We build slant-bed CNC lathes and need an eight-station tool turret for the cross slide, 500 a year. It is for job shops that change tools often, and it should be a middle-priced unit.

Each station must take a 25 x 25 mm shank (ISO 5610). We also need holders for two 20 mm boring bars and for one 25 mm shank lying along the turret's axis. A cut can put 5 kN on a tool 160 mm from that axis, and the turret must hold it even if power fails. We want the next tool in 0.6 s, turning either way, up to four changes a minute. Tools must not move along the axis during a change, because work may stand close in front of them.

The slide has two rows of five M12 holes, 190 mm apart at 32 mm pitch. A 17 mm locating pin stands 55 mm off the centre line, on the cutting side, midway between the first two bolts. The turret's axis lies 80 mm above the slide, and the tools turn in front of its end. Keep the length under 520 mm, the swing under 430 mm without tools, and the mass under 110 kg with holders.

The lathe offers a 400 V servo drive, 24 V and coolant at 7 bar, but no hydraulics or air. Coolant arrives by a G3/8 fitting and must reach the working tool only; our two cables have G1/2 glands. Everything lives in chips and coolant.

A fitter must be able to unlock and turn the turret by hand without power, and to change the drive motor without disturbing the alignment. Our machine-tool works will build it. We have no budget for casting dies, and one fitter assembles each turret.

**Design reasoning**

**What the cut and the slide demand**

5 kN at 160 mm is 800 N m about the turret's axis. It must be held without power, hydraulics or air, and without axial movement of the tools.

The 80 mm centre height caps the lock's diameter. A round room of 142 mm leaves 80 - 71 = 9 mm of iron above the slide, so the lock has to work inside that.

**Holding 800 N m without lifting the disc**

| Choice | Option | Result |
|---|---|---|
| Lock | Brake acting through the drive gears | 800 N m on the 130.5 mm drive gear is 12.3 kN on a module 1.5 tooth 20 wide, over 1,300 MPa in bending at the pinion's root. Rejected |
| | Two toothed rings | The disc must lift by the 4 mm mesh plus clearance. Rejected |
| | **Three toothed rings** | A sliding ring behind the disc bridges a fixed and a rotating ring. The disc does not lift |
| Clamp | Screw thread | Unlocks in one direction only. Rejected |
| | **Rollers on a three-lobed cam** | Unlocks both ways and stands on flat tops without power |
| Holding the cam while locking | Ratchet pawl | One-way turning, up to seven stations to a tool. Rejected |
| | **Solenoid plunger in eight notches** | Either way, four stations at most |

The coupling has 24 teeth with 20 degree flanks. The inner teeth work at a mean radius of about 50 mm and the outer ones at 63. At 800 N m the flanks push the sliding ring back with 800 x tan 20° x (1/0.050 + 1/0.063) = 10.4 kN.

Two standard disc springs in series, each pressed 0.95 mm, give 25.5 kN. Three return springs take 2 kN of that, so 23.5 kN stays on the teeth, over twice what is needed.

The force closes through rollers, carrier, thrust bearing, disc springs, locknut and shaft. The shaft's flange bears on the floor of a recess in the rotating ring, so its six M6 screws carry none of it. A 2.5 mm bronze shim between rotating and fixed ring is ground until their teeth lie in one plane.

**One motor to unlock, turn and lock**

- The roller carrier turns 45 degrees to unlock. The cam drops 6 mm: the sliding ring retreats 5.5 mm and the disc springs relax by 0.5 mm. The tooth tips then clear by 1.5 mm.
- Pins on the carrier reach the end of their slots in the cam ring and take the disc round.
- The servo brakes the disc at its station. Only then does the plunger drop, so it need not stop a turning disc.
- The motor turns the carrier back 45 degrees and the rollers climb. The plunger leaves about 0.5 degrees of play, and the teeth catch from 1.2. Polyurethane buffers between cam ring and sliding ring let the teeth centre the disc.

The last ramp rises 0.9 mm over 19 degrees at 46 mm radius, a slope of 0.059. Clamping takes 25.5 kN x 0.059 x 0.046 m = 69 N m, about 75 with friction. Two gear pairs give 85/17 x 87/17 = 25.6 to 1, so the motor sees about 3 N m. A 750 W servo with 2.4 N m rated and 7.2 N m peak does this in short bursts.

Three proximity switches report teeth meshed, rollers on the lobes and plunger in. An absolute encoder on the shaft's tail tells which station is at work.

**A disc for eight 25 mm shanks**

A 25 mm shank with a wedge and taper gib beside it needs a 50 mm slot. Eight such slots run into each other inside 25 / sin 22.5° = 65 mm radius. A hub recess of 69 mm radius clears that, and 71 mm of shank support brings the rim flats to 140 mm, or 280 across flats. Both sides of each slot are tapped, for tools of either hand. Holders sit on the rim flats with a tenon and four M8 screws.

**Coolant to one station**

A sprung bronze button rubs on the disc's back at the cutting position. Only the working station's drilling lines up with it. A rotary union would feed all eight.

**Oil in front, wiring behind**

The gear case is a wall between the oil room and a dry room under the motor cover. Every electrical unit is held to the fixed body, so no lead crosses a moving joint. The motor's pinion fits through the motor's own opening, so both come out rearward. A 6 mm key in the lay shaft turns the drive by hand.

**What 500 a year allows**

| Pieces | Material | Process and what it asks |
|---|---|---|
| Housing, gear case | cast iron | Sand cast and machined: draft, cored rooms, stock on seats |
| Motor cover | aluminium A356 | Sand cast: 5 mm walls, 1 degree draft |
| Tool disc | 42CrMo4 plate, 30 HRC | Flame cut, turned, milled: open slots, straight drillings |
| Wedges, gibs, holders | 42CrMo4 | Milled, hardened, ground: flat faces to grip |
| Three tooth rings | 31CrMoV9 | Turned, teeth milled, nitrided, ground: cutter run-out |
| Cam ring, carrier, gears, lay shaft, plunger | 16MnCr5 | Turned, milled or hobbed, case-hardened, ground: round pocket corners, hob run-out |
| Main shaft, spring seats, plunger guide | 42CrMo4 | Turned; the shaft's seats ground, the guide's square hole milled |
| Shim; coolant button | phosphor bronze | Laser cut and ground; turned |
| Side plug, spacer | C45 | Turned |
| Terminal and switch plates | S235, zinc-plated | Laser cut |
| Top cover, number and rating plates | aluminium sheet | Laser cut |
| Bearing cap; lead tube | aluminium | Milled; sawn |
| Gasket | nitrile-bonded cork | Stamped |
| Coil springs | spring steel, stainless for the button | Coiled |

Bought: servo motor, encoder, solenoid, switches, bearings, rollers, disc springs, wave spring, bushes, seals, buffers, ball nozzles, terminals and fasteners.

**Building it as a cartridge**

1. On the bench, stack shaft, rings, shim, springs, cam, carrier and disc springs, and set the locknut.
2. Slide this cartridge into the housing from the front and screw down the fixed ring.
3. Add switches, plunger and solenoid from above; then lay shaft, gear case, encoder and motor from the rear.
4. Wire up, close the covers and fill with a litre of oil.
5. Mount disc, wedges, nozzles and holders. Cycle and test.

**Check against the brief**

- A 25 mm shank at each station, two 20 mm bars, one axial shank: met. A holder covers its station's slot, so five stations take shanks while all three holders are on.
- 800 N m locked, power off: met by calculation. The teeth need 10.4 of 23.5 kN, and 12 at the program's load case of 910 N m. Eight M8 disc screws at about 17 kN each hold 8 x 17 x 0.15 x 0.06 = 1.2 kN m by friction, before the two dowels. The fixed ring's six, at 94 mm radius, hold 1.4 kN m. Stiffness under a cut is to be tested.
- Next tool in 0.6 s: to be tested. The carrier's 135 degrees are 9.6 motor turns, 0.19 s at 3,000 rpm; acceleration and the plunger come on top. The estimate is 0.45 s.
- Turning either way: met. The carrier's pins have 45 degrees of slot on both sides.
- No axial movement of tools: not shown yet. The lathe must also keep its slides at rest and the coolant off during a change, which its builder has yet to confirm. The lock lifts nothing, but while it is open the room before the tail bearing in its seat would let the disc float forward by over 1 mm. A wave spring in that seat therefore holds the disc back against the shim with 250 N, and with 190 N if the bearing sits at the rear end of its play. Two things push forward: the coolant button's spring with 18 N, and the air in the closed oil room. Warming by 30 °C raises its pressure by about 0.1 bar, which is 0.01 x 14,700 = 147 N on the area between the 140 mm front seal and the 30 mm tail seal, 165 N in all. The litre of oil swells by some 20 ml as well and squeezes that air, which may use up the 25 N left. The air's volume must be worked out, and a breather or a stronger spring added if it is too small. Coolant left on would add 0.7 x 201 = 141 N from 7 bar on the button's 16 mm bore, and 306 N would overcome the spring. Before release, the float during a change must be measured with the turret warm.
- Four changes a minute: wear and motor heating to be tested.
- Bolt pattern, pin and 80 mm height: met, with two rows of five 13 mm slots, 190 mm apart at 32 mm pitch, and a 17 mm hole 55 mm off the centre line, midway between the first two. The disc's back is 36 mm in front of the base.
- Length 468 mm of 520 over the jack screws' heads, swing 383 mm of 430 over the facing holder's jack screw, mass 96 kg of 110: met.
- Coolant to the working tool only: met by layout; leakage at 7 bar to be tested.
- G3/8 and G1/2 ports, 400 V and 24 V: met.
- Sealing against chips and coolant: to be tested.
- Hand turning: met, with the motor cover, the top cover and the oil plug behind the lay shaft off. Clamping takes 75 / 5.1 = 15 N m on the key. To lock again by hand, the disc must be held against 40 to 50 N m until the teeth enter. At the rim flats that would take up to 50 / 0.14 = 360 N, with hands among cutting edges, so the plunger holds the disc instead. A 3 mm key through the hole in the solenoid's back pushes it into its notch against 12 N of spring, while the other hand turns the drive back. Before release, this must be tried.
- Motor change without disturbing the alignment: met, since coupling and gear case stay bolted. The motor's power outlet clears the edge of the terminal plate by only 0.5 mm, so the plate's three nuts come off first and it is moved aside to let the lead pass.
- No casting dies: met. One fitter: the order allows it; time to be tested.
- Middle price: not costed.

Trade-offs, two of them still open:

- The coolant button wears; it needs filtered coolant and regular inspection. Whether the lathe filters its coolant is still to be asked.
- Changing a switch or the solenoid means cutting off its ferrules and drawing its lead back through the wall.
- Boring bars go in 95 mm at most, or they strike the housing. The holder needs a stop against this before release; it isn't in the model yet.
- The outer bar screws must come out before a boring holder can be unbolted.

design.py (build123d, millimetres) builds the pieces and their assembly, and ends with product, the parts list, where each made piece names the folder of its shop programs. Part 1 of 3:

FILE: design.py
"""Eight-station electric tool turret for a CNC lathe: one servo motor unlocks, indexes and locks a three-piece face coupling."""
from math import acos, atan, cos, degrees, pi, radians, sin, tan

from build123d import *


# Pieces on the turret's axis are drawn with Z toward the motor, Y up and X toward the far side.
# A name that ends in _AT is a distance behind the face of the disc. Outlines are (x, y, corner radius).
CENTRE = 80
STATIONS = range(0, 360, 45)
THIRDS = (0, 120, 240)
EDGE, LEAD_IN = 0.5, 25  # seals slide on over cones of 25 degrees
PITCH = {4: 0.7, 5: 0.8, 6: 1, 8: 1.25, 10: 1.5, 12: 1}  # M12 is fine, for the nozzles
TAP_DRILL = {4: 3.3, 5: 4.2, 6: 5, 8: 6.8, 10: 8.5, 12: 11}
CLEAR = {4: 4.5, 5: 5.5, 6: 6.6, 8: 9}
COUNTERBORE = {5: (10, 5.5), 6: (11, 6.5), 8: (14, 8.5)}
COUNTERSINK = 11.2  # ISO 10642 M5
CORD, GLAND_W, GLAND_H = 2, 2.5, 1.6  # O-rings between faces are squeezed 20%
UP, DOWN = (Align.CENTER, Align.CENTER, Align.MIN), (Align.CENTER, Align.CENTER, Align.MAX)
FLIP = Rot(X=180)


def polar(r, angle, about=(0, 0)):
    return about[0] + r * cos(radians(angle)), about[1] + r * sin(radians(angle))


def mirrored(half):
    return half + [(-x, *rest) for x, *rest in reversed(half) if x]


def top(points, z=0):
    """Mouths of holes in a face that looks toward +Z."""
    return [Pos(x, y, z) for x, y in points]


def under(points, z=0):
    return [place * FLIP for place in top(points, z)]


def stepped(*steps, bore=False):
    """The (r, z) line of steps (diameter, z at its end), with its ends and shoulders chamfered.
    A third number is the height of a seal's lead-in, where a shaft's step ends or a bore's begins."""
    way, start, line = -1 if bore else 1, 0, []
    for k, (d, end, *lead) in enumerate(steps):
        first, last = (n in (-1, len(steps)) or way * (d - steps[n][0]) > 3 * EDGE for n in (k - 1, k + 1))
        cone = (lead[0], round(lead[0] / tan(radians(LEAD_IN)), 1)) if lead else (EDGE, EDGE)
        (r0, z0), (r1, z1) = [(EDGE, EDGE), cone][::way]
        line += [(d / 2 - way * r0, start), (d / 2, start + z0)] if first else [(d / 2, start)]
        line += [(d / 2, end - z1), (d / 2 - way * r1, end)] if last else [(d / 2, end)]
        start = end
    return line


# Tool disc. On a rim flat X runs toward the motor, Y toward the wedge's side and Z outward.
FLAT_R, DISC_T, HUB_R, HUB_FLOOR, SPIGOT_D = 140, 60, 69, 26, 40
DISC_IN = [(HUB_R, 0), (HUB_R, HUB_FLOOR), (SPIGOT_D / 2 + 1, HUB_FLOOR), (SPIGOT_D / 2, HUB_FLOOR + 1), (SPIGOT_D / 2, DISC_T)]
SLOT_W, SHANK = 50, 25  # for ISO 5610 shanks, 25 x 25
DISC_BOLTS = [polar(60, a + 22.5) for a in STATIONS]
DISC_DOWELS = [polar(60, a) for a in (135, 315)]
FLATS = {a: Rot(Z=a) * Plane((FLAT_R, 0, 0), x_dir=(0, 0, 1), z_dir=(1, 0, 0)).location for a in STATIONS}
KEYWAY_W, KEYWAY_H = 25, 6
HOLDER_BOLTS = [(x, y) for x in (10, 48) for y in (-41, 41)]
OUTLET_AT, NOZZLE_Y, NOZZLE_Z, NOZZLE_D, NOZZLE_H, DUCT_D = 40, 25, 8, 12, 8, 4
NOZZLE_THREAD = NOZZLE_D, NOZZLE_H + 1.5
OUTLETS = [(OUTLET_AT, y) for y in (-NOZZLE_Y, NOZZLE_Y)]
LIFTING_HOLE = FLATS[135] * Pos(35, -51)
COOLANT_R, INLET_D, DUCT_SINK = 94, 8, 5
PLATE_T, BADGE_R, BADGE_D, BADGE_H = 1, 125, 21, 0.4

# Wedges and holders
WEDGE_ANGLE = 10
TAPER = tan(radians(WEDGE_ANGLE))
WEDGE_R, WEDGE_Y, GIB_FOOT, GIB_SCREW_X = 102.5, 11, 5, 12.5
GIB_SCREW = Pos(-GIB_SCREW_X, WEDGE_Y, GIB_FOOT - SHANK)  # clear of the jack screw's tip
WEDGE = {"length": 75, "width": 22, "height": 17, "screw_x": 25}
FACING_WEDGE = {"length": 65, "width": 25, "height": 21, "screw_x": 20}
JACK_L, JACK_SINK = 20, 2
HOLDER_W, TENON_AT, TENON_H, TENON_W = 100, 27, 5, KEYWAY_W - 0.04
BORING_STATIONS, FACING_STATION = (180, 225), 90
BORING_L, BORING_BASE, BORING_EAVES, BORING_H, BORING_HALF, BAR_D, BAR_Z = 56, 15, 41, 45, 33, 20, 22.5
BORING_SECTION = mirrored([(HOLDER_W / 2, 0), (HOLDER_W / 2, BORING_BASE), (BORING_HALF, BORING_BASE), (BORING_HALF, BORING_EAVES), (15, BORING_H)])
AXIS_Z = (FLAT_R + BORING_EAVES + BORING_HALF) * cos(pi / 4)  # the lower boring holder hangs below the base
BAR_SCREWS = [Pos(x, BORING_HALF, BAR_Z) * Rot(X=-90) for x in (9, 28, 47)]
FACING_AT, FACING_H, FACING_FLOOR, FACING_SEAT = DISC_T - FACING_WEDGE["length"], 45, 20, 26.5
FACING_MID, FACING_BEVEL = (FACING_AT + DISC_T) / 2, 5  # bevel at the 30 degrees of a stock cutter
FACING_SECTION = mirrored([(HOLDER_W / 2, 0), (HOLDER_W / 2, FACING_H - FACING_BEVEL * tan(radians(30))), (HOLDER_W / 2 - FACING_BEVEL, FACING_H)])
FACING_SLOT = [(-SHANK, FACING_H), (-SHANK, FACING_FLOOR), (FACING_WEDGE["width"] - SHANK * TAPER, FACING_FLOOR), (FACING_WEDGE["width"], FACING_H)]

# Housing, gear case and covers
HOUSING_AT, CASE_AT, CASE_T, GASKET_T, GASKET_FITTED = 96, 308, 30, 1, 0.8
HOUSING_L, BACK_AT = CASE_AT - HOUSING_AT, CASE_AT + CASE_T
TOP, DECK, BELLY, WALL, PAD, FOOT, FOOT_TOP = 163, 152, -56, 81, 91, 110, -55
BAND, FRONT_PAD = 86, 88  # an upright 10 mm key passes both
FLANGE_T, TOWER_L, FOOT_L = 16, 149, 174
BOLT_ROWS, BOLT_PITCH, FOOT_SLOT = 190, 32, 13  # for the lathe's M12 bolts
FOOT_SLOTS = [FOOT_L / 2 + k * BOLT_PITCH for k in range(-2, 3)]
SPOT_D, SPOT_Y, SPOT_H = 25, -57.5, 8  # flat seats for ISO 7089 M12 washers
LOCATOR = [Pos(55, -CENTRE, 39) * Rot(X=90)], 17, 12  # H7, for the slide's locating pin
BORE_D, BORE_L, BULKHEAD_Z, CAST_STOCK = 140, 22, 159, 2.5
ROOM, WHEEL_ROOM = mirrored([(22, -43, 20), (64, -10, 20), (64, 138, 30)]), 47
WELL_AT, WELL_D, WELL_FLOOR, WELL_SEAT, LID_D, LID_T, LID_EAR, LID_SEAL = 168, 100, 85, 94, 122, 5, 15, 110
WELL = Plane((0, TOP, WELL_AT - HOUSING_AT), x_dir=(0, 0, 1), z_dir=(0, 1, 0)).location
WELL_BED = WELL * Pos(Z=WELL_FLOOR - TOP)
LID_SCREWS = [polar(64, a) for a in THIRDS]
EYE, RATING_PLATE, RIVETS, RIVET_D = (-57, -48), (50, 110, 3), mirrored([(21, -51), (21, 51)]), 2
RATING = Plane((0, DECK, (TOWER_L + HOUSING_L) / 2), x_dir=(0, 0, 1), z_dir=(0, 1, 0)).location
# Teeth, cam, bushes and gears run in oil, which is filled up to the hole of the side plug
SIDE_PORT, PLUG_D, PLUG_HEAD, PLUG_L, PLUG_THREAD = Pos(-WALL, 68, 42) * Rot(Y=-90), 47, 6, 19, 36  # M36 x 1.5
PLUG_PINS = [polar(18, a) for a in (20, 200)]
DRAIN, OIL_PLUG = Pos(0, -66, FOOT_L), (10, 1, 8)  # M10 x 1, length
COOLANT_PORT, COOLANT_BOSS, G38 = Pos(FRONT_PAD + 1, 44, 39) * Rot(Y=90), 13, 16.66  # ISO 228 G3/8, between two bolts
PAD_HOLE = Pos(-FRONT_PAD, 2, 36) * Rot(Y=-90)
WIRE_WAY = mirrored([(48, 104, 12), (48, 135, 12)])
LEADS, LEAD_TUBE, LEAD_TUBE_AT, GLAND_THREAD = (37, 125), (10, 12, 115), 208, 16  # bore, outside, length; M16 x 1.5
CASE_OUTLINE = mirrored([(PAD, BELLY + 1, 6), (PAD, 156, 16)])
CABLE_POCKET, CABLE_POCKET_H, CABLE_EDGE = [(-68, -39, 7), (-52, -39, 7), (-38, -18, 8), (-38, 12, 8), (-68, 12, 8)], 22, 1  # leads from both cable ports into the motor cover
CASE_BOLTS, CASE_DOWELS = mirrored([(40, -45), (76, 20), (72, 116)]), mirrored([(73, 40)])
CABLE_PORTS, G12 = [Pos(-PAD, y, CASE_T / 2) * Rot(Y=-90) for y in (-5, -34)], 20.96  # ISO 228 G1/2
COVER_L, COVER_FLANGE, COVER_WALL, COVER_SKIRT = 123, 8, 5, 41
COVER_OUTLINE = mirrored([(62, -30, 10), (62, 22, 30), (80, 50, 20), (80, 77, 10), (69, 89, 8), (80, 101, 10), (80, 134, 12), (53, 157, 12)])
COVER_ROOM = mirrored([(57, -25, 5), (57, 23.5, 35), (75, 51.5, 15), (75, 75, 5), (62, 89, 13), (75, 103, 5), (75, 128, 7), (47, 152, 7)])
COVER_SCREWS = mirrored([(58, -46), (80, 89), (75, 145)])
NOTCH_Y, NOTCH = 139, [(66, COVER_FLANGE, 3.5), (PAD + 4, COVER_FLANGE), (PAD + 4, 46), (66, 46, 6)]  # room for the upper screws

# Coupling, cam and shaft
# The flanks pull the disc in from 1.2 degrees; 910 N m parts them with 12 kN, half of the clamp force
TEETH, FLANK, ADDENDUM, DEDENDUM, TEETH_D, MESH_AT = 24, 20, 2, 2.5, 90, 116
FIXED_AT, SLIDER_AT, CARRIER_AT = DISC_T + 1, MESH_AT - ADDENDUM, 190
ROTOR_L, FIXED_L, FIXED_T = MESH_AT + ADDENDUM - DISC_T, MESH_AT + ADDENDUM - FIXED_AT, HOUSING_AT - FIXED_AT
SHAFT_D, RECESS, COLLAR_T, ROTOR_FLANGE, SHIM_FLOOR = 40, 5.5, 12, 22, 23.5
SEAL_D, SEAL_SEAT, BUSH_BORE, BUSH_D, BUSH_L = 140, 14, 110, 115, 25
SHIM = 111, 132, FIXED_AT + SHIM_FLOOR - DISC_T - ROTOR_FLANGE  # ground to fit, until the teeth of both rings lie in one plane
ROTOR_OUT = stepped((SEAL_D, ROTOR_FLANGE, 3.5), (BUSH_BORE - 0.06, ROTOR_L))
ROTOR_IN = stepped((71, COLLAR_T), (SHAFT_D, ROTOR_L - RECESS), (TEETH_D, ROTOR_L), bore=True)
FIXED_OUT = stepped((215, FIXED_T), (BORE_D - 0.04, FIXED_L))
FIXED_IN = stepped((SEAL_D + 20, SEAL_SEAT, 0.7), (SEAL_D + 4, SHIM_FLOOR), (BUSH_D, FIXED_L), bore=True)
FIXED_BOLTS = [polar(COOLANT_R, a) for a in (50, 75, 105, 130, 220, 320)]
FIXED_DOWELS = [polar(COOLANT_R, a) for a in (20, 200)]
SLIDER_D, SLIDER_L = 136, 39
SLIDER_OUT, SLIDER_IN = stepped((SLIDER_D, SLIDER_L)), stepped((TEETH_D, RECESS), (SHAFT_D, SLIDER_L), bore=True)
SWITCH_GROOVE = (SLIDER_D - 6, 8, 15)  # root diameter, from, to
CAM_AT, CAM_T, CAM_L, CAM_R, CAM_W, LIFT = SLIDER_AT + SLIDER_L, 23, 30, 46, 16, 6
CAM_OUT, CAM_IN = stepped((SLIDER_D, CAM_T), (2 * CAM_R + CAM_W, CAM_L)), stepped((SHAFT_D, CAM_T), (2 * CAM_R - CAM_W, CAM_L), bore=True)
# Degrees from the middle of a lobe, drop, blend radius. The gentle part clamps with 75 N m; the steep part holds the cam
# against the dogs with 40 N m, so that the motor can brake the disc
RAMP = [(11, 0, 40), (30, 0.9, 10), (38.5, LIFT, 8)]
FREE_TURN, DOG_R, DOG_SLOT, DOG_DEPTH, DOG_OUT = 45, 29, 10.4, 12, 19
STOP_W, STOP_R, POCKET_R = 15, 56, 5.5  # the plunger leaves the disc 0.5 degrees either way
GUIDE_PINS, RETURN_SPRINGS, SPRING_POCKET = [polar(33, a + 60) for a in THIRDS], [polar(33, a) for a in THIRDS], 33
BUFFERS, BUFFER, BUFFER_PIN_OUT = [polar(43, a) for a in THIRDS], (13.5, 40, 16), 20  # bore, outside, length: they fill 77% of their pockets
PIN_D, BIG_PIN_D, PIN_FIT = 10, 14, 0.02  # hardened pins in holes ground undersize; the interference is drawn on the pin
DOGS = [polar(DOG_R, a + 60) for a in THIRDS]
ROLLER_D, ROLLER_W, ROLLER_POCKET = 30, 15, (16, 40, 26)
ROLLER_Z, ROLLER_PIN_R = CAM_AT + CAM_L + ROLLER_D / 2 - CARRIER_AT, 30
ROLLER_PIN_SEAT = PIN_D - 0.03  # grips the h6 pin, which nothing else shuts in
CARRIER_D, CARRIER_L, CARRIER_FLAT, THRUST_AT, THRUST_T = 126, 44, 60, 231, 13
# Two disc springs in series, each 6.7 high when free. The nut sets them to 25.5 kN, of which the return springs take 2.
# Unlocked, the front seat lands on the shaft's shoulder after SEAT_GAP and keeps them at 19 kN
DISC_SPRING_H, SEAT_T, SEAT_L, SEAT_GAP, NECK_D, NUT_H = 5.75, 8, 12.5, 0.5, 35, 8
DISC_SPRING_AT = THRUST_AT + THRUST_T + SEAT_T
NUT_AT = DISC_SPRING_AT + 2 * DISC_SPRING_H + SEAT_T
SEAT_OUT, SEAT_IN = stepped((60, SEAT_T), (40.5, SEAT_L)), stepped((NECK_D + 0.3, SEAT_L), bore=True)
BEARING_D, BEARING_T, SHOULDER_D, JOURNAL_D = 42, 12, 35, 20.01  # ISO 15 size 6004, seats k5 and H7
PINION_BEARING, LAY_BEARING = (47, 14), (35, 10)  # ISO 15 sizes NJ204 and 6003
TAIL_D, TAIL_SEAL = 30, (40, 7)  # DIN 3760
END_PLAY = 0.5  # in the lay bearing's seat, and half of it behind the tail bearing, so that the thrust shim takes the clamp force
TAIL_AT = BACK_AT - BEARING_T - END_PLAY / 2
TAIL_SPRING = 36, 41.5, 1.75  # bore, outside, fitted height; it holds the disc back against the thrust shim while the lock is open
SHAFT_AT, COLLAR_Z = DISC_T - 15, 15.5
SHOULDER_Z = THRUST_AT + THRUST_T - SEAT_GAP - SHAFT_AT
SHAFT_OUT = stepped((SPIGOT_D - 0.02, COLLAR_Z), (70, 15 + COLLAR_T), (SHAFT_D - 0.04, SHOULDER_Z), (NECK_D, 238),
                    (TAIL_D, TAIL_AT - SHAFT_AT, 2.5), (JOURNAL_D, 291), (20, 301), (11.98, 341))
SHAFT_THREADS = [(NECK_D, 1.5, 222, 238), (20, 1, 291, 301)]  # DIN 981 locknuts KM7 and KM4
COLLAR_BOLTS = [polar(27.5, a) for a in range(30, 360, 60)]
CAP_SIZE, CAP_CORNER, CAP_BORE, CAP_SCREWS = (70, 44, 10), 12, 36, mirrored([(28, 0)])
HUB_SCREW, TETHER_T = Pos(0, -10, 34) * Rot(X=90), 0.5

# Gears as (module, teeth), 25.6 to 1 in all. Clamping and indexing take 3.1 N m of the motor
PINION, WHEEL, LAY_PINION, DRIVE_GEAR, BACKLASH = (1, 17), (1, 85), (1.5, 17), (1.5, 87), 0.08
LAY_ANGLE, MOTOR_ANGLE = 72, 154
LAY = polar(LAY_PINION[0] * (LAY_PINION[1] + DRIVE_GEAR[1]) / 2, LAY_ANGLE)
MOTOR = polar(PINION[0] * (PINION[1] + WHEEL[1]) / 2, MOTOR_ANGLE, LAY)
LAY_TURN = LAY_ANGLE + 180 + (180 + LAY_ANGLE * DRIVE_GEAR[1]) / LAY_PINION[1]
MOTOR_TURN = MOTOR_ANGLE + 180 + (180 + (MOTOR_ANGLE - LAY_TURN) * WHEEL[1]) / PINION[1]
MOTOR_W, MOTOR_L, MOTOR_FLANGE, MOTOR_SPIGOT, MOTOR_CIRCLE, MOTOR_END = 80, 112, 10, 70, 90, 35  # servo frame 80, shaft 19 x 35
MOTOR_BOLTS, MOTOR_SEAL = [polar(MOTOR_CIRCLE / 2, a, MOTOR) for a in range(45, 360, 90)], 73
TIP = {gear: gear[0] * (gear[1] + 2) for gear in (PINION, WHEEL, LAY_PINION, DRIVE_GEAR)}
TOOTHED = {DRIVE_GEAR: (24, CARRIER_L), LAY_PINION: (0, 28), WHEEL: (25, 35), PINION: (0, 12)}  # from, to
CARRIER_BORE, THRUST_SEAT, WHEEL_BORE, PINION_BORE = 44, 59.97, 18, 19
CARRIER_OUT = stepped((CARRIER_D, TOOTHED[DRIVE_GEAR][0]), (TIP[DRIVE_GEAR], CARRIER_L))
CARRIER_IN = stepped((CARRIER_BORE, THRUST_AT - CARRIER_AT), (THRUST_SEAT, CARRIER_L), bore=True)
LAY_AT, WHEEL_AT, WHEEL_L = 213, HOUSING_AT + BULKHEAD_Z, TOOTHED[WHEEL][1]
SPACER_AT = WHEEL_AT + WHEEL_L
LAY_SEATS = {JOURNAL_D: WHEEL_AT - 0.5 - LAY_AT, WHEEL_BORE + 0.01: SPACER_AT - 0.5 - LAY_AT, 17.01: CASE_AT + LAY_BEARING[1] - LAY_AT}
LAY_OUT = stepped((TIP[LAY_PINION], 26), (25, TOOTHED[LAY_PINION][1]), *LAY_SEATS.items())
LAY_L, CRANK_AF, CRANK_DEPTH = LAY_OUT[-1][1], 6.1, 7  # a 6 mm key cranks the turret by hand
KEY, KEYSEAT, KEYWAY = (20, 6), 3.5, 2.8  # DIN 6885 A 6 x 6 x 20, depths in shaft and hub
LAY_KEY = Pos(WHEEL_BORE / 2 - KEYSEAT, 0, WHEEL_AT + 20 - LAY_AT)
SPACER_OUT, SPACER_IN = stepped((22.5, CASE_AT - SPACER_AT)), stepped((17.3, CASE_AT - SPACER_AT), bore=True)
WHEEL_OUT, WHEEL_IN = stepped((28, 2), *zip((36, TIP[WHEEL]), TOOTHED[WHEEL])), stepped((WHEEL_BORE, WHEEL_L), bore=True)
PINION_FLOOR, PINION_L, SLEEVE_D, MOTOR_KEY = 24, 52, 32, Pos(PINION_BORE / 2 - KEYSEAT, 0, 17)
PINION_AT = BACK_AT - MOTOR_END - PINION_FLOOR
PINION_OUT, PINION_NECK = stepped((TIP[PINION], PINION_FLOOR - 4), (SLEEVE_D, PINION_L)), (14, TOOTHED[PINION][1], PINION_FLOOR - 4)
PINION_IN = [(CLEAR[5] / 2, 0), (CLEAR[5] / 2, PINION_FLOOR), (PINION_BORE / 2, PINION_FLOOR), *stepped((PINION_BORE, PINION_L), bore=True)[2:]]
KEYWAY_END = [Pos(SLEEVE_D / 2, 0, PINION_FLOOR + 5) * Rot(Y=90)], 7, 8  # run-out for the keyway

# Position stop and coolant valve
STROKE, PLUNGER_R, PLUNGER_HEAD, PLUNGER_L = 7, SLIDER_D / 2 + 1, 43, 47
GUIDE_R, GUIDE_D, GUIDE_FLOOR, GUIDE_L, SOLENOID_NOSE = 71, 24, 23, 53, (30, 11)  # M30 x 1.5, depth
BLADE, BLADE_HOLE, BLADE_L = (13.9, 13.9, 4), (14, 14, 3.5), GUIDE_R + GUIDE_FLOOR + STROKE - PLUNGER_R  # square, so that a flat takes the blow
PLUNGER_OUT = stepped((18, PLUNGER_HEAD), (26, PLUNGER_L))
SWITCH_PLATE_D, SWITCH_PLATE_T = WELL_SEAT - 1, 4
GUIDE_OUT = stepped((GUIDE_D - 0.03, WELL_FLOOR + SWITCH_PLATE_T - GUIDE_R), (56, GUIDE_L))
GUIDE_IN = stepped((13, GUIDE_FLOOR), (28.5, GUIDE_L), bore=True)
GUIDE_SCREWS = [(0, -21.5), (0, 21.5)]
# Three switches M8 x 1. Plunger in: the motor turns back by FREE_TURN. Teeth in mesh, and rollers on the lobes: the lathe may cut
STOP_SWITCH, SWITCH_GAP, SWITCH_L = Rot(Z=-30) * Pos(28, 0, 37) * Rot(Y=90), 0.6, 30
LOCK_SWITCHES = [(-38, 0), (38, 0)]
BUTTON_D, BUTTON_SEAT, BUTTON_L, BUTTON_BORE, BUTTON_MOUTH = 16, 16, 27, 28, 18
BUTTON_PLAY = FIXED_AT + BUTTON_BORE - DISC_T - BUTTON_L
BUTTON_OUT, BUTTON_IN, BUTTON_GROOVE = stepped((BUTTON_D - 0.06, BUTTON_SEAT), (10, BUTTON_L)), [(3, 0), (3, BUTTON_L)], (12.7, 8, 10.8)
SPRINGS = {"Return spring": (3.5, 20, 7, 53.5, 40), "Plunger spring": (1.2, 22, 3, 26, 18), "Button spring": (1.2, 13, 3, 18, 13)}  # wire, outside, coils, free, fitted
PLUG_OUT, PLUG_RELIEF = stepped((PLUG_THREAD, PLUG_L - PLUG_HEAD), (PLUG_D, PLUG_L)), (33.7, 10, PLUG_L - PLUG_HEAD)

# Wiring. Nothing that it joins moves
LEAD_D, BUNDLE_D, SCREENED_D, JACKET_END = 3, 7, 5, 14
# X1, for 400 V, stands on the gear case beside the cable ports; the motor's earth and the lathe's have a screw each
STRIP, STRIP_SIZE, STRIP_PITCH, STRIP_ROW, STRIP_FOOT = (-32, 39), (32, 16, 18), 5.2, 11, 12
STRIP_SCREWS, EARTHS, TAG_T, TAG_END = [(0, -12), (0, 12)], [(-5, 33), (-59, 45)], 0.8, Pos(0, 11, 2) * Rot(X=-90)
# X2, for 24 V and feedback, stands behind the encoder on a rail TS15, IEC 60715. The turret's leads enter from above, the lathe's from below
PANEL_Z, PANEL_T, PILLARS, STUD_L = 90, 2, [(-46, 22), (46, -14), (52, 46)], 8
PANEL = [(-32, -21, 3), (52, -21, 3), (52, 25, 10), (58, 40, 10), (58, 72, 3), (32, 72, 3), (32, 54, 8), (-52, 54, 3), (-52, -3, 3), (-32, -3, 5)]
RAIL, RAIL_L, RAIL_W, RAIL_H, RAIL_T, BARB, RAIL_STUDS = (0, 6), 102, 15, 5.5, 1, 0.6, mirrored([(30, 0)])
POLES, POLE_PITCH, POLE_W, POLE_H, POLE_ENTRY, BRIDGED = 23, 4, 22, 23, 11, (14, 17)  # each bridge joins three poles about these
POLE_X = {k: (k - (POLES + 1) / 2) * POLE_PITCH for k in range(1, POLES + 1)}
GROMMET, GROMMET_D, FEEDBACK_TIE, WELL_TIE, LATHE_TIES = (0, 46), 8, (-42, 47), (42, 64), [(-22, -15), (18, -15)]
TIE_HOLES = [(x + side, y) for x, y in (FEEDBACK_TIE, WELL_TIE) for side in (-5, 5)] + LATHE_TIES
PANEL_HOLES = {CLEAR[4]: PILLARS, 4: TIE_HOLES, GROMMET_D: [GROMMET], 3: [(RAIL[0] + x, RAIL[1]) for x, _ in RAIL_STUDS]}
# In the well the leads circle the solenoid in two clips (angle, bore), clear of its coil and of the lay pinion
CLIPS, CLIP_REACH, CLIP_T, POST_R, POST_L = {"Small clip": (240, 2 * LEAD_D), "Large clip": (130, BUNDLE_D)}, 9, 1, 33.5, 55
POSTS = [polar(POST_R, angle) for angle, _ in CLIPS.values()]
# Where the bought units' own leads leave them
POWER_OUTLET, FEEDBACK_OUTLET = Pos(0, -MOTOR_W / 2 - 2, 77) * Rot(X=90), Rot(Z=20) * Pos(-34, -8, 95) * Rot(X=90)
ENCODER_OUTLET, SOLENOID_OUTLET, SWITCH_OUTLET = Pos(0, 22.5, 30) * Rot(X=-45), Rot(Z=200) * Pos(26, 0, 23) * Rot(Y=90), Pos(Z=SWITCH_L + 3)

# Holes as (mouths, diameter, depth). Both sides of a tool slot are tapped, for tools of either hand. Depths
WEDGE_HOLES = [Rot(Z=a) * Pos(WEDGE_R + k * WEDGE["screw_x"], y, SHANK) * FLIP for a in STATIONS for k in (-1, 1) for y in (-WEDGE_Y, WEDGE_Y)], 8, 13
GIB_HOLES = [Rot(Z=a) * Pos(WEDGE_R + k * GIB_SCREW_X, k * WEDGE_Y, SHANK) * FLIP for a in STATIONS for k in (-1, 1)], 5, 8.5
INLETS = top([polar(COOLANT_R, a) for a in STATIONS], DISC_T), INLET_D, DISC_T - OUTLET_AT + 3
FACING_WEDGE_HOLES = [Pos(FACING_MID, 0) * p for p in top(mirrored([(FACING_WEDGE["screw_x"], WEDGE_Y)]), FACING_FLOOR)], 8, 13
FLANGE_HOLES = under(DISC_BOLTS), 8, 15.5
FLANGE_DOWEL_HOLES = under(DISC_DOWELS), 12, 15
DOWEL_SLIP = 8.05  # fixed ring and gear case slide onto dowels that are tight in the housing
FIXED_DOWEL_HOLES = top(FIXED_DOWELS, FIXED_T), DOWEL_SLIP, 12
COLLAR_HOLES = under(COLLAR_BOLTS, COLLAR_T), 6, 13
GUIDE_PIN_HOLES = top(GUIDE_PINS, ROTOR_L - RECESS), BIG_PIN_D, 19
SPRING_POCKETS = top(RETURN_SPRINGS, ROTOR_L - RECESS), 21, SPRING_POCKET
GUIDE_BORES = under(GUIDE_PINS, RECESS), BIG_PIN_D + 0.1, 18
GUIDE_VENTS = [Rot(Z=a + 60) * Pos(SLIDER_D / 2, 0, 22) * Rot(Y=90) for a in THIRDS], 5, 31  # let the oil out from behind the pins
BUFFER_POCKETS = top(BUFFERS, SLIDER_L), BUFFER[1], BUFFER_PIN_OUT + 0.8
BUFFER_PIN_HOLES = under(BUFFERS), BIG_PIN_D, 20.5
ROLLER_PIN_HOLES = [Rot(Z=a) * Pos(CARRIER_D / 2, 0, ROLLER_Z) * Rot(Y=90) for a in THIRDS], ROLLER_PIN_SEAT, CARRIER_D / 2 - ROLLER_PIN_R + 1
DOG_HOLES = under(DOGS), PIN_D, 22
PINION_ROOM = top([LAY], BULKHEAD_Z), SHOULDER_D, 46
RIVET_HOLES = [RATING * p for p in top(RIVETS)], RIVET_D, 6
SWITCH_HOLES = [WELL_BED * p for p in top(LOCK_SWITCHES)], 9, 16
STUD_ROOMS = [WELL_BED * p for p in top(POSTS)], 9, 5
GUIDE_SEAT = [WELL_BED], GUIDE_D, 19
GUIDE_HOLES = [WELL_BED * p for p in top(GUIDE_SCREWS)], 5, 20
COOLANT_WAY = [Plane((85, 0, 0), z_dir=(13, -44, -39)).location * Pos(Z=4)], 6, 63
DRAIN_SEAT, DRAIN_THREAD, DRAIN_WAY = ([DRAIN * Pos(Z=3)], 14, 3), ([DRAIN], OIL_PLUG[0], 10), ([DRAIN], 9, 38)
CRANK_THREAD, CRANK_WAY = (top([LAY], CASE_T), OIL_PLUG[0], 10), (top([LAY], CASE_T), 9, 20)
CRANK_PILOT = [Pos(Z=LAY_L)], 6.2, CRANK_DEPTH + 3
LAY_RELIEF = under([LAY]), 29, LAY_BEARING[1] + 1
LEAD_HOLE, LEAD_THREAD = (top([LEADS], CASE_T), LEAD_TUBE[1] + 0.1, CASE_T + 0.5), (top([LEADS], CASE_T), GLAND_THREAD, 11)
LEAD_CORE = top([LEADS], CASE_T), GLAND_THREAD - 1.5, 14
BUTTON_HOLE = under([(COOLANT_R, 0)]), BUTTON_D, BUTTON_BORE
COOLANT_GLAND = under([(COOLANT_R - 5, 0)]), 22, GLAND_H
HOLDER_GLANDS = under(OUTLETS), 18, GLAND_H
MOTOR_GLAND, LID_GLAND = (Pos(*MOTOR, CASE_T), MOTOR_SEAL), (WELL * Pos(Z=-LID_T), LID_SEAL)  # grooves as (mouth, bore)
SPIGOT_GLAND = [FLIP], BORE_D + 2 * GLAND_W, GLAND_H
COLLAR_GLAND = under([(0, 0)], COLLAR_T), SHAFT_D + 2 * GLAND_W, GLAND_H
PLUG_GLAND = [SIDE_PORT * Pos(Z=-PLUG_HEAD - 1)], PLUG_THREAD + 2 * GLAND_W, GLAND_H
FILLER = [SIDE_PORT], PLUG_THREAD - 1.5, 40
COOLANT_CORE = [COOLANT_PORT], 15.25, 21
COOLANT_THREAD = [COOLANT_PORT], G38, 13
CABLE_SEATS = CABLE_PORTS, 28, 2
CABLE_CORES = CABLE_PORTS, 19, 26
CABLE_THREADS = CABLE_PORTS, G12, 19
COVER_HOLES = top(COVER_SCREWS, CASE_T), 6, 14
SMALL_HOLES = top(CAP_SCREWS + EARTHS + PILLARS, CASE_T) + [Pos(STRIP) * p for p in top(STRIP_SCREWS, CASE_T)], 4, 11
SPANNER_HOLES = top(PLUG_PINS, PLUG_L), 5, 3.5


def outline(corners):
    with BuildSketch() as sketch:
        Polygon(*[c[:2] for c in corners], align=None)
        for x, y, r in (c for c in corners if len(c) == 3):
            fillet(sketch.vertices().sort_by_distance((x, y, 0))[0], r)
    face = sketch.face()
    return face if face.normal_at().Z > 0 else -face


def drafted(corners, length, angle, end_radius=0):
    """An outline raised along Z, with sides that lean inward."""
    with BuildPart() as part:
        extrude(outline(corners), length)
        if angle:
            draft(part.faces().filter_by(Plane.XY, reverse=True), Plane.XY, angle)
        if end_radius:
            fillet(part.faces().sort_by(Axis.Z)[-1].edges(), end_radius)
    return part.part


def turned(outside, inside=None):
    with BuildPart() as part:
        with BuildSketch(Plane.XZ):
            Polygon(*outside, *reversed(inside or [(0, outside[0][1]), (0, outside[-1][1])]), align=None)
        revolve(axis=Axis.Z)
    return part.part


def tube(bore, d, length, z=0):
    return turned([(d / 2, z), (d / 2, z + length)], [(bore / 2, z), (bore / 2, z + length)])


def bored(mouths, d, depth):
    with Locations(*mouths):
        Cylinder(d / 2, depth, align=DOWN, mode=Mode.SUBTRACT)


def drilled(mouths, d, depth, point=140):
    drill = turned([(0, -depth - d / 2 / tan(radians(point / 2))), (d / 2, -depth), (d / 2, 0)], [(0, 0)])
    with Locations(*mouths):
        add(drill, mode=Mode.SUBTRACT)


def tapped(mouths, d, depth=None):
    """Threads are two diameters deep unless given, and drilled three pitches deeper."""
    drilled(mouths, TAP_DRILL[d], (depth or 2 * d) + 3 * PITCH[d])
    bored(mouths, d, depth or 2 * d)


def counterbored(mouths, d, depth):
    bored(mouths, CLEAR[d], depth)
    bored(mouths, *COUNTERBORE[d])


def countersunk(mouths):
    with Locations(*mouths):
        CounterSinkHole(CLEAR[5] / 2, COUNTERSINK / 2, counter_sink_angle=90)


def lead_in(mouths, d, mouth_d):
    with Locations(*mouths):
        Cone(d / 2, mouth_d / 2, (mouth_d - d) / 2 / tan(radians(30)), align=DOWN, mode=Mode.SUBTRACT)


def cut_spur_teeth(module, teeth):
    """Involute teeth of 20 degrees, one of them on +X."""
    r, pressure = module * teeth / 2, radians(20)
    base, root, tip = r * cos(pressure), r - 1.25 * module, r + 1.1 * module

    def flank(radius, side):
        roll = acos(min(base / radius, 1))
        return polar(radius, side * degrees(pi / 2 / teeth + BACKLASH / 2 / r + tan(roll) - roll - tan(pressure) + pressure))

    low = max(base, r - module)
    with BuildSketch() as gap:
        with BuildLine():
            feet = [(root, flank(root, side)[1] - side * 0.1 * module) for side in (-1, 1)]
            for side in (-1, 1):
                ThreePointArc(flank(low, side), flank(r, side), flank(tip, side))
            Polyline(flank(low, -1), *feet, flank(low, 1))
            Polyline(flank(tip, -1), (tip + module, 0), flank(tip, 1))
        make_face()
    with BuildSketch() as gaps:
        with PolarLocations(0, teeth, 180 / teeth):
            add(gap.sketch)
    extrude(gaps.sketch, TOOTHED[module, teeth][1], dir=(0, 0, 1), mode=Mode.SUBTRACT)


def cut_face_teeth(tips, turn=0):
    """Each flank is a plane through a radius of the pitch plane, so all three rings match."""
    widen = ADDENDUM * tan(radians(FLANK))
    half = [(r, r * tan(pi / 2 / TEETH) + widen) for r in (TEETH_D / 2 - 4, BORE_D / 2 + 4)]
    gap = drafted(half + [(x, -y) for x, y in reversed(half)], ADDENDUM + DEDENDUM, FLANK)
    with Locations(tips * FLIP), PolarLocations(0, TEETH, turn):
        add(gap, mode=Mode.SUBTRACT)


def cut_groove(root, start, end):
    add(tube(root, root + 20, end - start, start), mode=Mode.SUBTRACT)


def cut_gland(mouth, bore):
    add(mouth * tube(bore, bore + 2 * GLAND_W, GLAND_H, -GLAND_H), mode=Mode.SUBTRACT)


def cut_keyway(bore, start, end):
    with Locations((0, 0, start)):
        Box(bore / 2 + KEYWAY, KEY[1], end - start, align=(Align.MIN, Align.CENTER, Align.MIN), mode=Mode.SUBTRACT)


def housing_body():
    """The outside of the casting, which parts on X = 0."""
    slope = tan(radians(15))
    shoulder = [(WALL, TOP - 12 / slope), (WALL - 12, TOP), (0, TOP)]
    band = [(75, -30, 4), (BAND, -23, 3), (BAND, 28, 3), (WALL, 34, 3)]
    side = Plane((0, 0, 0), x_dir=(0, 0, 1), z_dir=(-1, 0, 0))

    def run(corners, end, start=0):
        """A section along the axis, with draft on the ends that stay as cast."""
        solid = extrude(outline(corners), HOUSING_L, mode=Mode.PRIVATE)
        for z, way in ((start, -1), (end, 1)):
            if 0 < z < HOUSING_L:
                solid = solid.split(Plane((max(c[0] for c in corners), 0, z), z_dir=(tan(radians(1)), 0, way)), Keep.BOTTOM)
        return solid

    bay = side.offset(-FOOT) * drafted(mirrored([(13, FOOT_TOP, 6), (13, -23, 6)]), FOOT - 76, 1, 4)
    with BuildPart() as part:
        extrude(outline([(0, BELLY - 1.5), (75, BELLY, 5), *band, (WALL, 100), (0, 100)]), HOUSING_L)
        extrude(outline([(0, 100), (WALL, 100), *shoulder]), TOWER_L)
        extrude(Pos(Z=TOWER_L) * outline([(0, 100), (WALL, 100), (WALL, 138, 6), (62, DECK), (0, DECK)]), HOUSING_L - TOWER_L)
        add(run([(0, -CENTRE), (FOOT, -CENTRE), (FOOT, TOP - (FOOT - WALL + 12) / slope, 20), *shoulder[1:]], FLANGE_T))
        add(run([(0, -CENTRE), (FOOT, -CENTRE), (FOOT, FOOT_TOP - 1, 2), (70, FOOT_TOP), (0, FOOT_TOP)], FOOT_L))
        # Ribs stand between the bays for the bolts
        add(run([(70, FOOT_TOP - 3), (FOOT - 1, FOOT_TOP - 3), (FOOT - 1, FOOT_TOP + 2, 3), (BAND - 2, -22), (70, -22)], FOOT_SLOTS[-1] - 13))
        with Locations(*[(0, 0, z) for z in FOOT_SLOTS[:-1]]):
            add(bay, mode=Mode.SUBTRACT)
        # Sloping pad, pads at both ends of the band, and a shallow panel
        add(run([(78, 26), (BAND - 0.5, 26), (WALL + 1.5, 54, 1), (78, 56)], 194, 144))
        add(run([(78, -20.5), (FRONT_PAD, -20, 1.5), (FRONT_PAD, 31, 1.5), (78, 31.5)], 58))
        add(run([(70, -50), (PAD, -49, 3), (PAD, 22, 1.5), (70, 23)], HOUSING_L, HOUSING_L - 12))
        add(side.offset(-WALL) * drafted([(76, 37, 3), (143, 37, 3), (143, 74, 3), (76, 74, 3)], 1.5, 30), mode=Mode.SUBTRACT)
        cove = [(78, -10), (WALL, -10), (WALL, -1.5, 6), (88, -1.2), (88, 0), (78, 0)]
        extrude(Pos(0, 20, HOUSING_L) * (Plane.XZ * outline(cove)), -114)
        mirror(about=Plane.YZ)
        with Locations(COOLANT_PORT):
            Cone(COOLANT_BOSS + 0.5, COOLANT_BOSS, 10, align=DOWN)
    return part.part


def housing_core(prints):
    """The rooms for coupling, gears and solenoid, and the way for the leads between them."""
    seat = BORE_D / 2 - CAST_STOCK
    with BuildPart() as part:
        revolve(Plane.XZ * outline([(0, -prints), (seat, -prints), (seat, BORE_L - 4), (71, BORE_L), (71, 141, 3), (45, 141), (45, 170), (0, 170)]), Axis.Z)
        add(Pos(Z=HOUSING_L + prints) * Rot(Y=180) * drafted(ROOM, HOUSING_L - BULKHEAD_Z + prints, 0, 4))
        with Locations((*LAY, BULKHEAD_Z + 10)):
            Cylinder(WHEEL_ROOM, HOUSING_L - BULKHEAD_Z - 10 + prints, align=UP)
        floor = WELL_FLOOR + CAST_STOCK - TOP
        revolve(WELL * (Plane.XZ * outline([(0, floor), (WELL_D / 2, floor, 5), (WELL_D / 2, prints), (0, prints)])), WELL.z_axis)
        extrude(Pos(Z=WELL_AT - HOUSING_AT) * outline(WIRE_WAY), 100)
    return part.part


def lid_outline(play):
    with BuildSketch() as sketch:
        Circle((LID_D + play) / 2)
        with Locations(*LID_SCREWS):
            Circle((LID_EAR + play) / 2)
    return sketch.sketch


def make_housing():
    with BuildPart() as part:
        add(housing_body())
        for y, width, height in ((-CENTRE, FOOT_SLOT, CENTRE + SPOT_Y), (SPOT_Y, SPOT_D, SPOT_H)):
            with BuildSketch(Plane.XZ.offset(-y)):
                with Locations(*mirrored([(FOOT, z) for z in FOOT_SLOTS])):
                    SlotCenterToCenter(2 * FOOT - BOLT_ROWS, width)
            extrude(amount=-height, mode=Mode.SUBTRACT)
        bored(*LOCATOR)
        drilled(*RIVET_HOLES)
        # Rooms and seats
        add(housing_core(1), mode=Mode.SUBTRACT)
        bored([FLIP], BORE_D, BORE_L)
        bored(*SPIGOT_GLAND)
        bored(top([LAY], BULKHEAD_Z), *PINION_BEARING)
        bored(*PINION_ROOM)
        tapped(under(FIXED_BOLTS) + top(CASE_BOLTS, HOUSING_L), 8)
        drilled(under(FIXED_DOWELS) + top(CASE_DOWELS, HOUSING_L), 8, 12)
        # Solenoid well
        extrude(WELL * lid_outline(1), -LID_T, mode=Mode.SUBTRACT)
        bored([WELL], WELL_SEAT, TOP - WELL_FLOOR)
        bored(*GUIDE_SEAT)
        cut_gland(*LID_GLAND)
        bored(*SWITCH_HOLES)
        drilled(*STUD_ROOMS)
        tapped(*GUIDE_HOLES)
        tapped([WELL * p for p in top(LID_SCREWS, -LID_T)], 5)
        tapped([WELL * Pos(EYE)], 10)
        # Side plug, drain and coolant way
        bored([SIDE_PORT], PLUG_D + 1, PLUG_HEAD + 1)
        bored([SIDE_PORT], PLUG_THREAD, PLUG_L + 4)
        bored(*FILLER)
        bored(*PLUG_GLAND)
        bored(*DRAIN_SEAT)
        bored(*DRAIN_THREAD)
        drilled(*DRAIN_WAY)
        tapped([PAD_HOLE], 5, 8)
        bored(*COOLANT_THREAD)
        drilled(*COOLANT_CORE)
        drilled(*COOLANT_WAY, 118)
        bored(*COOLANT_GLAND)
    return part.part


def gear_case_body():
    """The wall between the oil and the dry room under the motor cover."""
    return Pos(Z=CASE_T) * Rot(Y=180) * drafted(CASE_OUTLINE, CASE_T, 1, 3)


def make_gear_case():
    with BuildPart() as part:
        add(gear_case_body())
        extrude(Pos(Z=CASE_T) * outline(CABLE_POCKET), -CABLE_POCKET_H, mode=Mode.SUBTRACT)
        chamfer(part.faces().sort_by(Axis.Z)[-1].inner_wires().edges(), CABLE_EDGE)
        bored(top([(0, 0), MOTOR], CASE_T), SHOULDER_D, CASE_T)
        bored([Pos(Z=CASE_T)], BEARING_D, BACK_AT - TAIL_AT + TAIL_SPRING[2])
        bored([FLIP], *TAIL_SEAL)
        bored(under([LAY]), LAY_BEARING[0], LAY_BEARING[1] + END_PLAY)
        for centre, d in (((0, 0), TAIL_SEAL[0]), (LAY, LAY_BEARING[0])):
            lead_in(under([centre]), d, d + 1)
        bored(*LAY_RELIEF)
        bored(*CRANK_WAY)
        bored(*CRANK_THREAD)
        bored(top([MOTOR], CASE_T), MOTOR_SPIGOT, 4)
        cut_gland(*MOTOR_GLAND)
        tapped(top(MOTOR_BOLTS, CASE_T), 6)
        bored(*LEAD_HOLE)
        drilled(*LEAD_CORE)
        bored(*LEAD_THREAD)
        counterbored(top(CASE_BOLTS, CASE_T), 8, CASE_T)
        drilled(under(CASE_DOWELS), DOWEL_SLIP, 12)
        tapped(*COVER_HOLES)
        tapped(*SMALL_HOLES)
        bored(*CABLE_SEATS)
        bored(*CABLE_THREADS)
        drilled(*CABLE_CORES)
    return part.part


def motor_cover_body():
    with BuildPart() as part:
        add(drafted(COVER_OUTLINE, COVER_L, 1, 6))
        add(drafted(mirrored([(80, -36, 8), (80, 66, 8)]), COVER_SKIRT, 1, 3))
        add(drafted(CASE_OUTLINE, COVER_FLANGE, 1, 2))
        add(drafted(COVER_ROOM, COVER_L - COVER_WALL, 1, 2.5), mode=Mode.SUBTRACT)
    return part.part


def make_motor_cover():
    with BuildPart() as part:
        add(motor_cover_body())
        with BuildSketch(Plane.XZ.offset(-NOTCH_Y)):
            add(outline(NOTCH))
            mirror(about=Plane.YZ)
        extrude(amount=-20, mode=Mode.SUBTRACT)
        bored(top(COVER_SCREWS, COVER_FLANGE), CLEAR[6], COVER_FLANGE)
    return part.part


def make_gasket():
    with BuildPart() as part:
        with BuildSketch():
            add(outline(CASE_OUTLINE))
            add(outline(COVER_ROOM), mode=Mode.SUBTRACT)
        extrude(amount=GASKET_T)
        bored(under(COVER_SCREWS), CLEAR[6], GASKET_T)
    return part.part


def make_top_cover():
    with BuildPart() as part:
        extrude(lid_outline(0), LID_T)
        countersunk(top(LID_SCREWS, LID_T))
    return part.part


def make_rating_plate():
    with BuildPart() as part:
        with BuildSketch():
            RectangleRounded(*RATING_PLATE)
        extrude(amount=PLATE_T)
        bored(under(RIVETS), RIVET_D + 0.2, PLATE_T)
    return part.part


def make_side_plug():
    with BuildPart() as part:
        add(turned(PLUG_OUT))
        cut_groove(*PLUG_RELIEF)
        drilled(*SPANNER_HOLES, 118)
    return part.part


def ducts():
    """From each nozzle's socket a drilling slants down to its station's inlet: (mouth, length)."""
    ends = [((flat * Pos(x, y, -DUCT_SINK)).position, (flat * Pos(x, 0, COOLANT_R - FLAT_R)).position) for flat in FLATS.values() for x, y in OUTLETS]
    return [(Plane(a, z_dir=a - b).location, round((a - b).length) - 1) for a, b in ends]


def make_tool_disc():
    with BuildPart() as part:
        with BuildSketch():
            RegularPolygon(FLAT_R, len(STATIONS), major_radius=False, rotation=22.5)
        extrude(amount=DISC_T)
        add(turned(DISC_IN), mode=Mode.SUBTRACT)
        with BuildSketch():
            with PolarLocations(WEDGE_R, len(STATIONS)):
                Rectangle(100, SLOT_W)
        extrude(amount=SHANK, mode=Mode.SUBTRACT)
        with Locations(*FLATS.values()):
            Box(2 * DISC_T, KEYWAY_W, 2 * KEYWAY_H, mode=Mode.SUBTRACT)
        counterbored(under(DISC_BOLTS, SHANK), 8, DISC_T)
        bored(under(DISC_DOWELS, SHANK), 12, DISC_T)
        tapped(*WEDGE_HOLES)
        tapped(*GIB_HOLES)
        tapped([flat * p for flat in FLATS.values() for p in top(HOLDER_BOLTS)], 8)
        tapped([LIFTING_HOLE], 10)
        tapped([flat * p for flat in FLATS.values() for p in top(OUTLETS)], *NOZZLE_THREAD)
        drilled(*INLETS)
        drilled([mouth for mouth, _ in ducts()], DUCT_D, ducts()[0][1], 118)
    return part.part


def make_number_plate():
    with BuildPart() as part:
        with BuildSketch():
            with Locations((SLOT_W / 2 / sin(pi / 8), 0)):
                side = FLAT_R - SLOT_W / 2 / tan(pi / 8)
                Polygon((0, 0), polar(side, -22.5), (side / cos(pi / 8), 0), polar(side, 22.5), align=None)
            offset(amount=-0.3, kind=Kind.INTERSECTION)
            Circle(HUB_R, mode=Mode.SUBTRACT)
        extrude(amount=PLATE_T)
        bored(top([(BADGE_R, 0)], PLATE_T), BADGE_D, BADGE_H)
    return part.part


def make_wedge(length, width, height, screw_x):
    """Flush, it grips a full shank; 3 further down its slope, one that is 0.5 under size."""
    with BuildPart() as part:
        with BuildSketch(Plane.YZ):
            Polygon((0, 0), (0, -height), (width - height * TAPER, -height), (width, 0), align=None)
        extrude(amount=length / 2, both=True)
        counterbored(top(mirrored([(screw_x, WEDGE_Y)])), 8, height)
        bored(top([(0, WEDGE_Y)]), 6, height)
        bored(top([(0, WEDGE_Y)]), COUNTERBORE[6][0], JACK_SINK)
    return part.part


def make_gib():
    width, foot = WEDGE["width"], GIB_FOOT - SHANK
    with BuildPart() as part:
        with BuildSketch(Plane.YZ):
            Polygon((1, -SHANK), (SLOT_W / 2, -SHANK), (SLOT_W / 2, 0), (width, 0), (width + foot * TAPER, foot), (1, foot), align=None)
        extrude(amount=WEDGE["length"] / 2, both=True)
        bored(top(mirrored([(WEDGE["screw_x"], WEDGE_Y)]), foot), CLEAR[8], GIB_FOOT)
        countersunk([GIB_SCREW])
    return part.part


def holder_nozzles(front):
    return [Pos(front, y, NOZZLE_Z) * Rot(Y=-90) for _, y in OUTLETS]


def holder_body(section, front, back):
    with BuildPart() as part:
        extrude(Plane.YZ.offset(front) * outline(section), back - front)
        with Locations(((TENON_AT + back) / 2, 0)):
            Box(back - TENON_AT, TENON_W, TENON_H, align=DOWN)
        tapped(holder_nozzles(front), *NOZZLE_THREAD)
        drilled(holder_nozzles(front), 5, OUTLET_AT - front + 2)
        drilled(under(OUTLETS), 5, NOZZLE_Z + 1)
        bored(*HOLDER_GLANDS)
    return part.part


def make_boring_holder():
    with BuildPart() as part:
        add(holder_body(BORING_SECTION, 0, BORING_L))
        with Locations(Pos(0, 0, BAR_Z) * Rot(Y=-90)):
            CounterSinkHole(BAR_D / 2, BAR_D / 2 + 1, counter_sink_angle=90)  # H7, for ISO 5609 boring bars, which clear the housing if put in 95 at most
        bored(BAR_SCREWS, 8, BORING_HALF)
        counterbored(top(HOLDER_BOLTS, BORING_BASE), 8, BORING_BASE)
        bored(top([(BORING_L / 2, 0)], BORING_H), BADGE_D, BADGE_H)
    return part.part

def make_facing_holder():
    with BuildPart() as part:
        add(holder_body(FACING_SECTION, FACING_AT, DISC_T))
        extrude(Plane.YZ * outline(FACING_SLOT), DISC_T, both=True, mode=Mode.SUBTRACT)
        bored(top(HOLDER_BOLTS, FACING_H), CLEAR[8], FACING_H)
        bored(top(HOLDER_BOLTS, FACING_H), COUNTERBORE[8][0], FACING_H - FACING_SEAT)
        tapped(*FACING_WEDGE_HOLES)
    return part.part


def make_main_shaft():
    with BuildPart() as part:
        add(turned(SHAFT_OUT))
        counterbored(under(COLLAR_BOLTS, COLLAR_Z), 6, COLLAR_T)
    return part.part


def make_rotating_ring():
    with BuildPart() as part:
        add(turned(ROTOR_OUT, ROTOR_IN))
        cut_face_teeth(Pos(Z=ROTOR_L))
        tapped(*FLANGE_HOLES)
        drilled(*FLANGE_DOWEL_HOLES)
        tapped(*COLLAR_HOLES)
        bored(*COLLAR_GLAND)
        drilled(*GUIDE_PIN_HOLES)
        bored(*SPRING_POCKETS)
    return part.part


def make_fixed_ring():
    with BuildPart() as part:
        add(turned(FIXED_OUT, FIXED_IN))
        cut_face_teeth(Pos(Z=FIXED_L))
        counterbored(under(FIXED_BOLTS), 8, FIXED_T)
        drilled(*FIXED_DOWEL_HOLES)
        bored(*BUTTON_HOLE)
        lead_in(BUTTON_HOLE[0], BUTTON_D, BUTTON_MOUTH)
        bored(under([(COOLANT_R, 0)]), INLET_D, FIXED_T)
    return part.part


def make_thrust_shim():
    return tube(*SHIM)


def make_sliding_ring():
    """Its teeth bridge the fixed and the rotating ring; the cam ring turns it through the buffers in its back."""
    with BuildPart() as part:
        add(turned(SLIDER_OUT, SLIDER_IN))
        cut_groove(*SWITCH_GROOVE)
        cut_face_teeth(FLIP, 180 / TEETH)
        drilled(*GUIDE_BORES)
        drilled(*GUIDE_VENTS, 118)
        bored(*BUFFER_POCKETS)
    return part.part


def cam_track(steps=5):
    """The slopes and blends from one lobe to the next, each as points (degrees, drop, slope)."""
    unit = radians(CAM_R)
    ramps = [(a * unit, *rest) for a, *rest in RAMP] + [((120 - a) * unit, *rest) for a, *rest in reversed(RAMP)]
    unrolled = outline([(0, -1), (0, 0), *ramps, (120 * unit, 0), (120 * unit, -1)])
    stretches = unrolled.edges().filter_by(lambda edge: edge.center().Y > 0.001).sort_by(Axis.X)
    places = [[(edge @ (k / steps), edge % (k / steps)) for k in range(steps + 1)] for edge in stretches]
    return [sorted((p.X / unit, p.Y, way.Y / way.X) for p, way in stretch) for stretch in places]


def contact_line(angle, drop, slope, above=0):
    """Both ends of the line on which a roller bears at this point of the track; on a slope it lies beside the roller's pin."""
    roller = ROLLER_D / 2
    pin = Rot(Z=angle + degrees(roller * sin(atan(slope)) / CAM_R)) * Pos(Z=CAM_L - drop + roller * cos(atan(slope)))
    return [(pin * Rot(X=-degrees(atan(slope * CAM_R / r))) * Pos(r, 0, above - roller)).position for r in (CAM_R - CAM_W / 2 - 2, CAM_R + CAM_W / 2 + 2)]


def make_cam_ring():
    """The coupling is locked while the rollers stand on its three lobes."""
    with BuildPart() as valley:
        for stretch in cam_track():
            for point in stretch:
                add(Face.extrude(Edge.make_line(*contact_line(*point)), (0, 0, LIFT + 2)))
            loft()
    with BuildPart() as part:
        add(turned(CAM_OUT, CAM_IN))
        with PolarLocations(0, 3):
            add(valley.part, mode=Mode.SUBTRACT)
        with BuildSketch(Plane.XY.offset(CAM_T)):  # the dogs' free travel
            for a in THIRDS:
                SlotArc(Edge.make_circle(DOG_R, start_angle=a + 60 - FREE_TURN, end_angle=a + 60 + FREE_TURN), DOG_SLOT)
        extrude(amount=-DOG_DEPTH, mode=Mode.SUBTRACT)
        with BuildSketch():  # a notch for the plunger at each station
            with PolarLocations(STOP_R + 15, len(STATIONS)):
                RectangleRounded(30, STOP_W, POCKET_R)
        extrude(amount=CAM_T, mode=Mode.SUBTRACT)
        drilled(*BUFFER_PIN_HOLES)
    return part.part


def make_roller_carrier():
    """One piece with the drive gear. A land between two of its flats passes under a switch as the rollers reach the lobes."""
    with BuildPart() as part:
        add(turned(CARRIER_OUT, CARRIER_IN))
        cut_spur_teeth(*DRIVE_GEAR)
        with BuildSketch():
            Circle(CARRIER_D)
            RegularPolygon(CARRIER_FLAT, len(STATIONS), major_radius=False, mode=Mode.SUBTRACT)
        extrude(amount=TOOTHED[DRIVE_GEAR][0] - 1, mode=Mode.SUBTRACT)
        with BuildSketch():
            with PolarLocations(CAM_R, 3):
                RectangleRounded(*ROLLER_POCKET[:2], POCKET_R)
        extrude(amount=ROLLER_POCKET[2], mode=Mode.SUBTRACT)
        drilled(*ROLLER_PIN_HOLES, 118)
        drilled(*DOG_HOLES)
    return part.part


def make_spring_seat():
    return turned(SEAT_OUT, SEAT_IN)


def make_lay_shaft():
    with BuildPart() as part:
        add(turned(LAY_OUT))
        cut_spur_teeth(*LAY_PINION)
        add(LAY_KEY * make_key(*KEY), mode=Mode.SUBTRACT)
        drilled(*CRANK_PILOT, 118)
        with BuildSketch(Plane.XY.offset(LAY_L)):
            RegularPolygon(CRANK_AF / 2, 6, major_radius=False)
        extrude(amount=-CRANK_DEPTH, mode=Mode.SUBTRACT)
    return part.part


def make_spacer():
    return turned(SPACER_OUT, SPACER_IN)
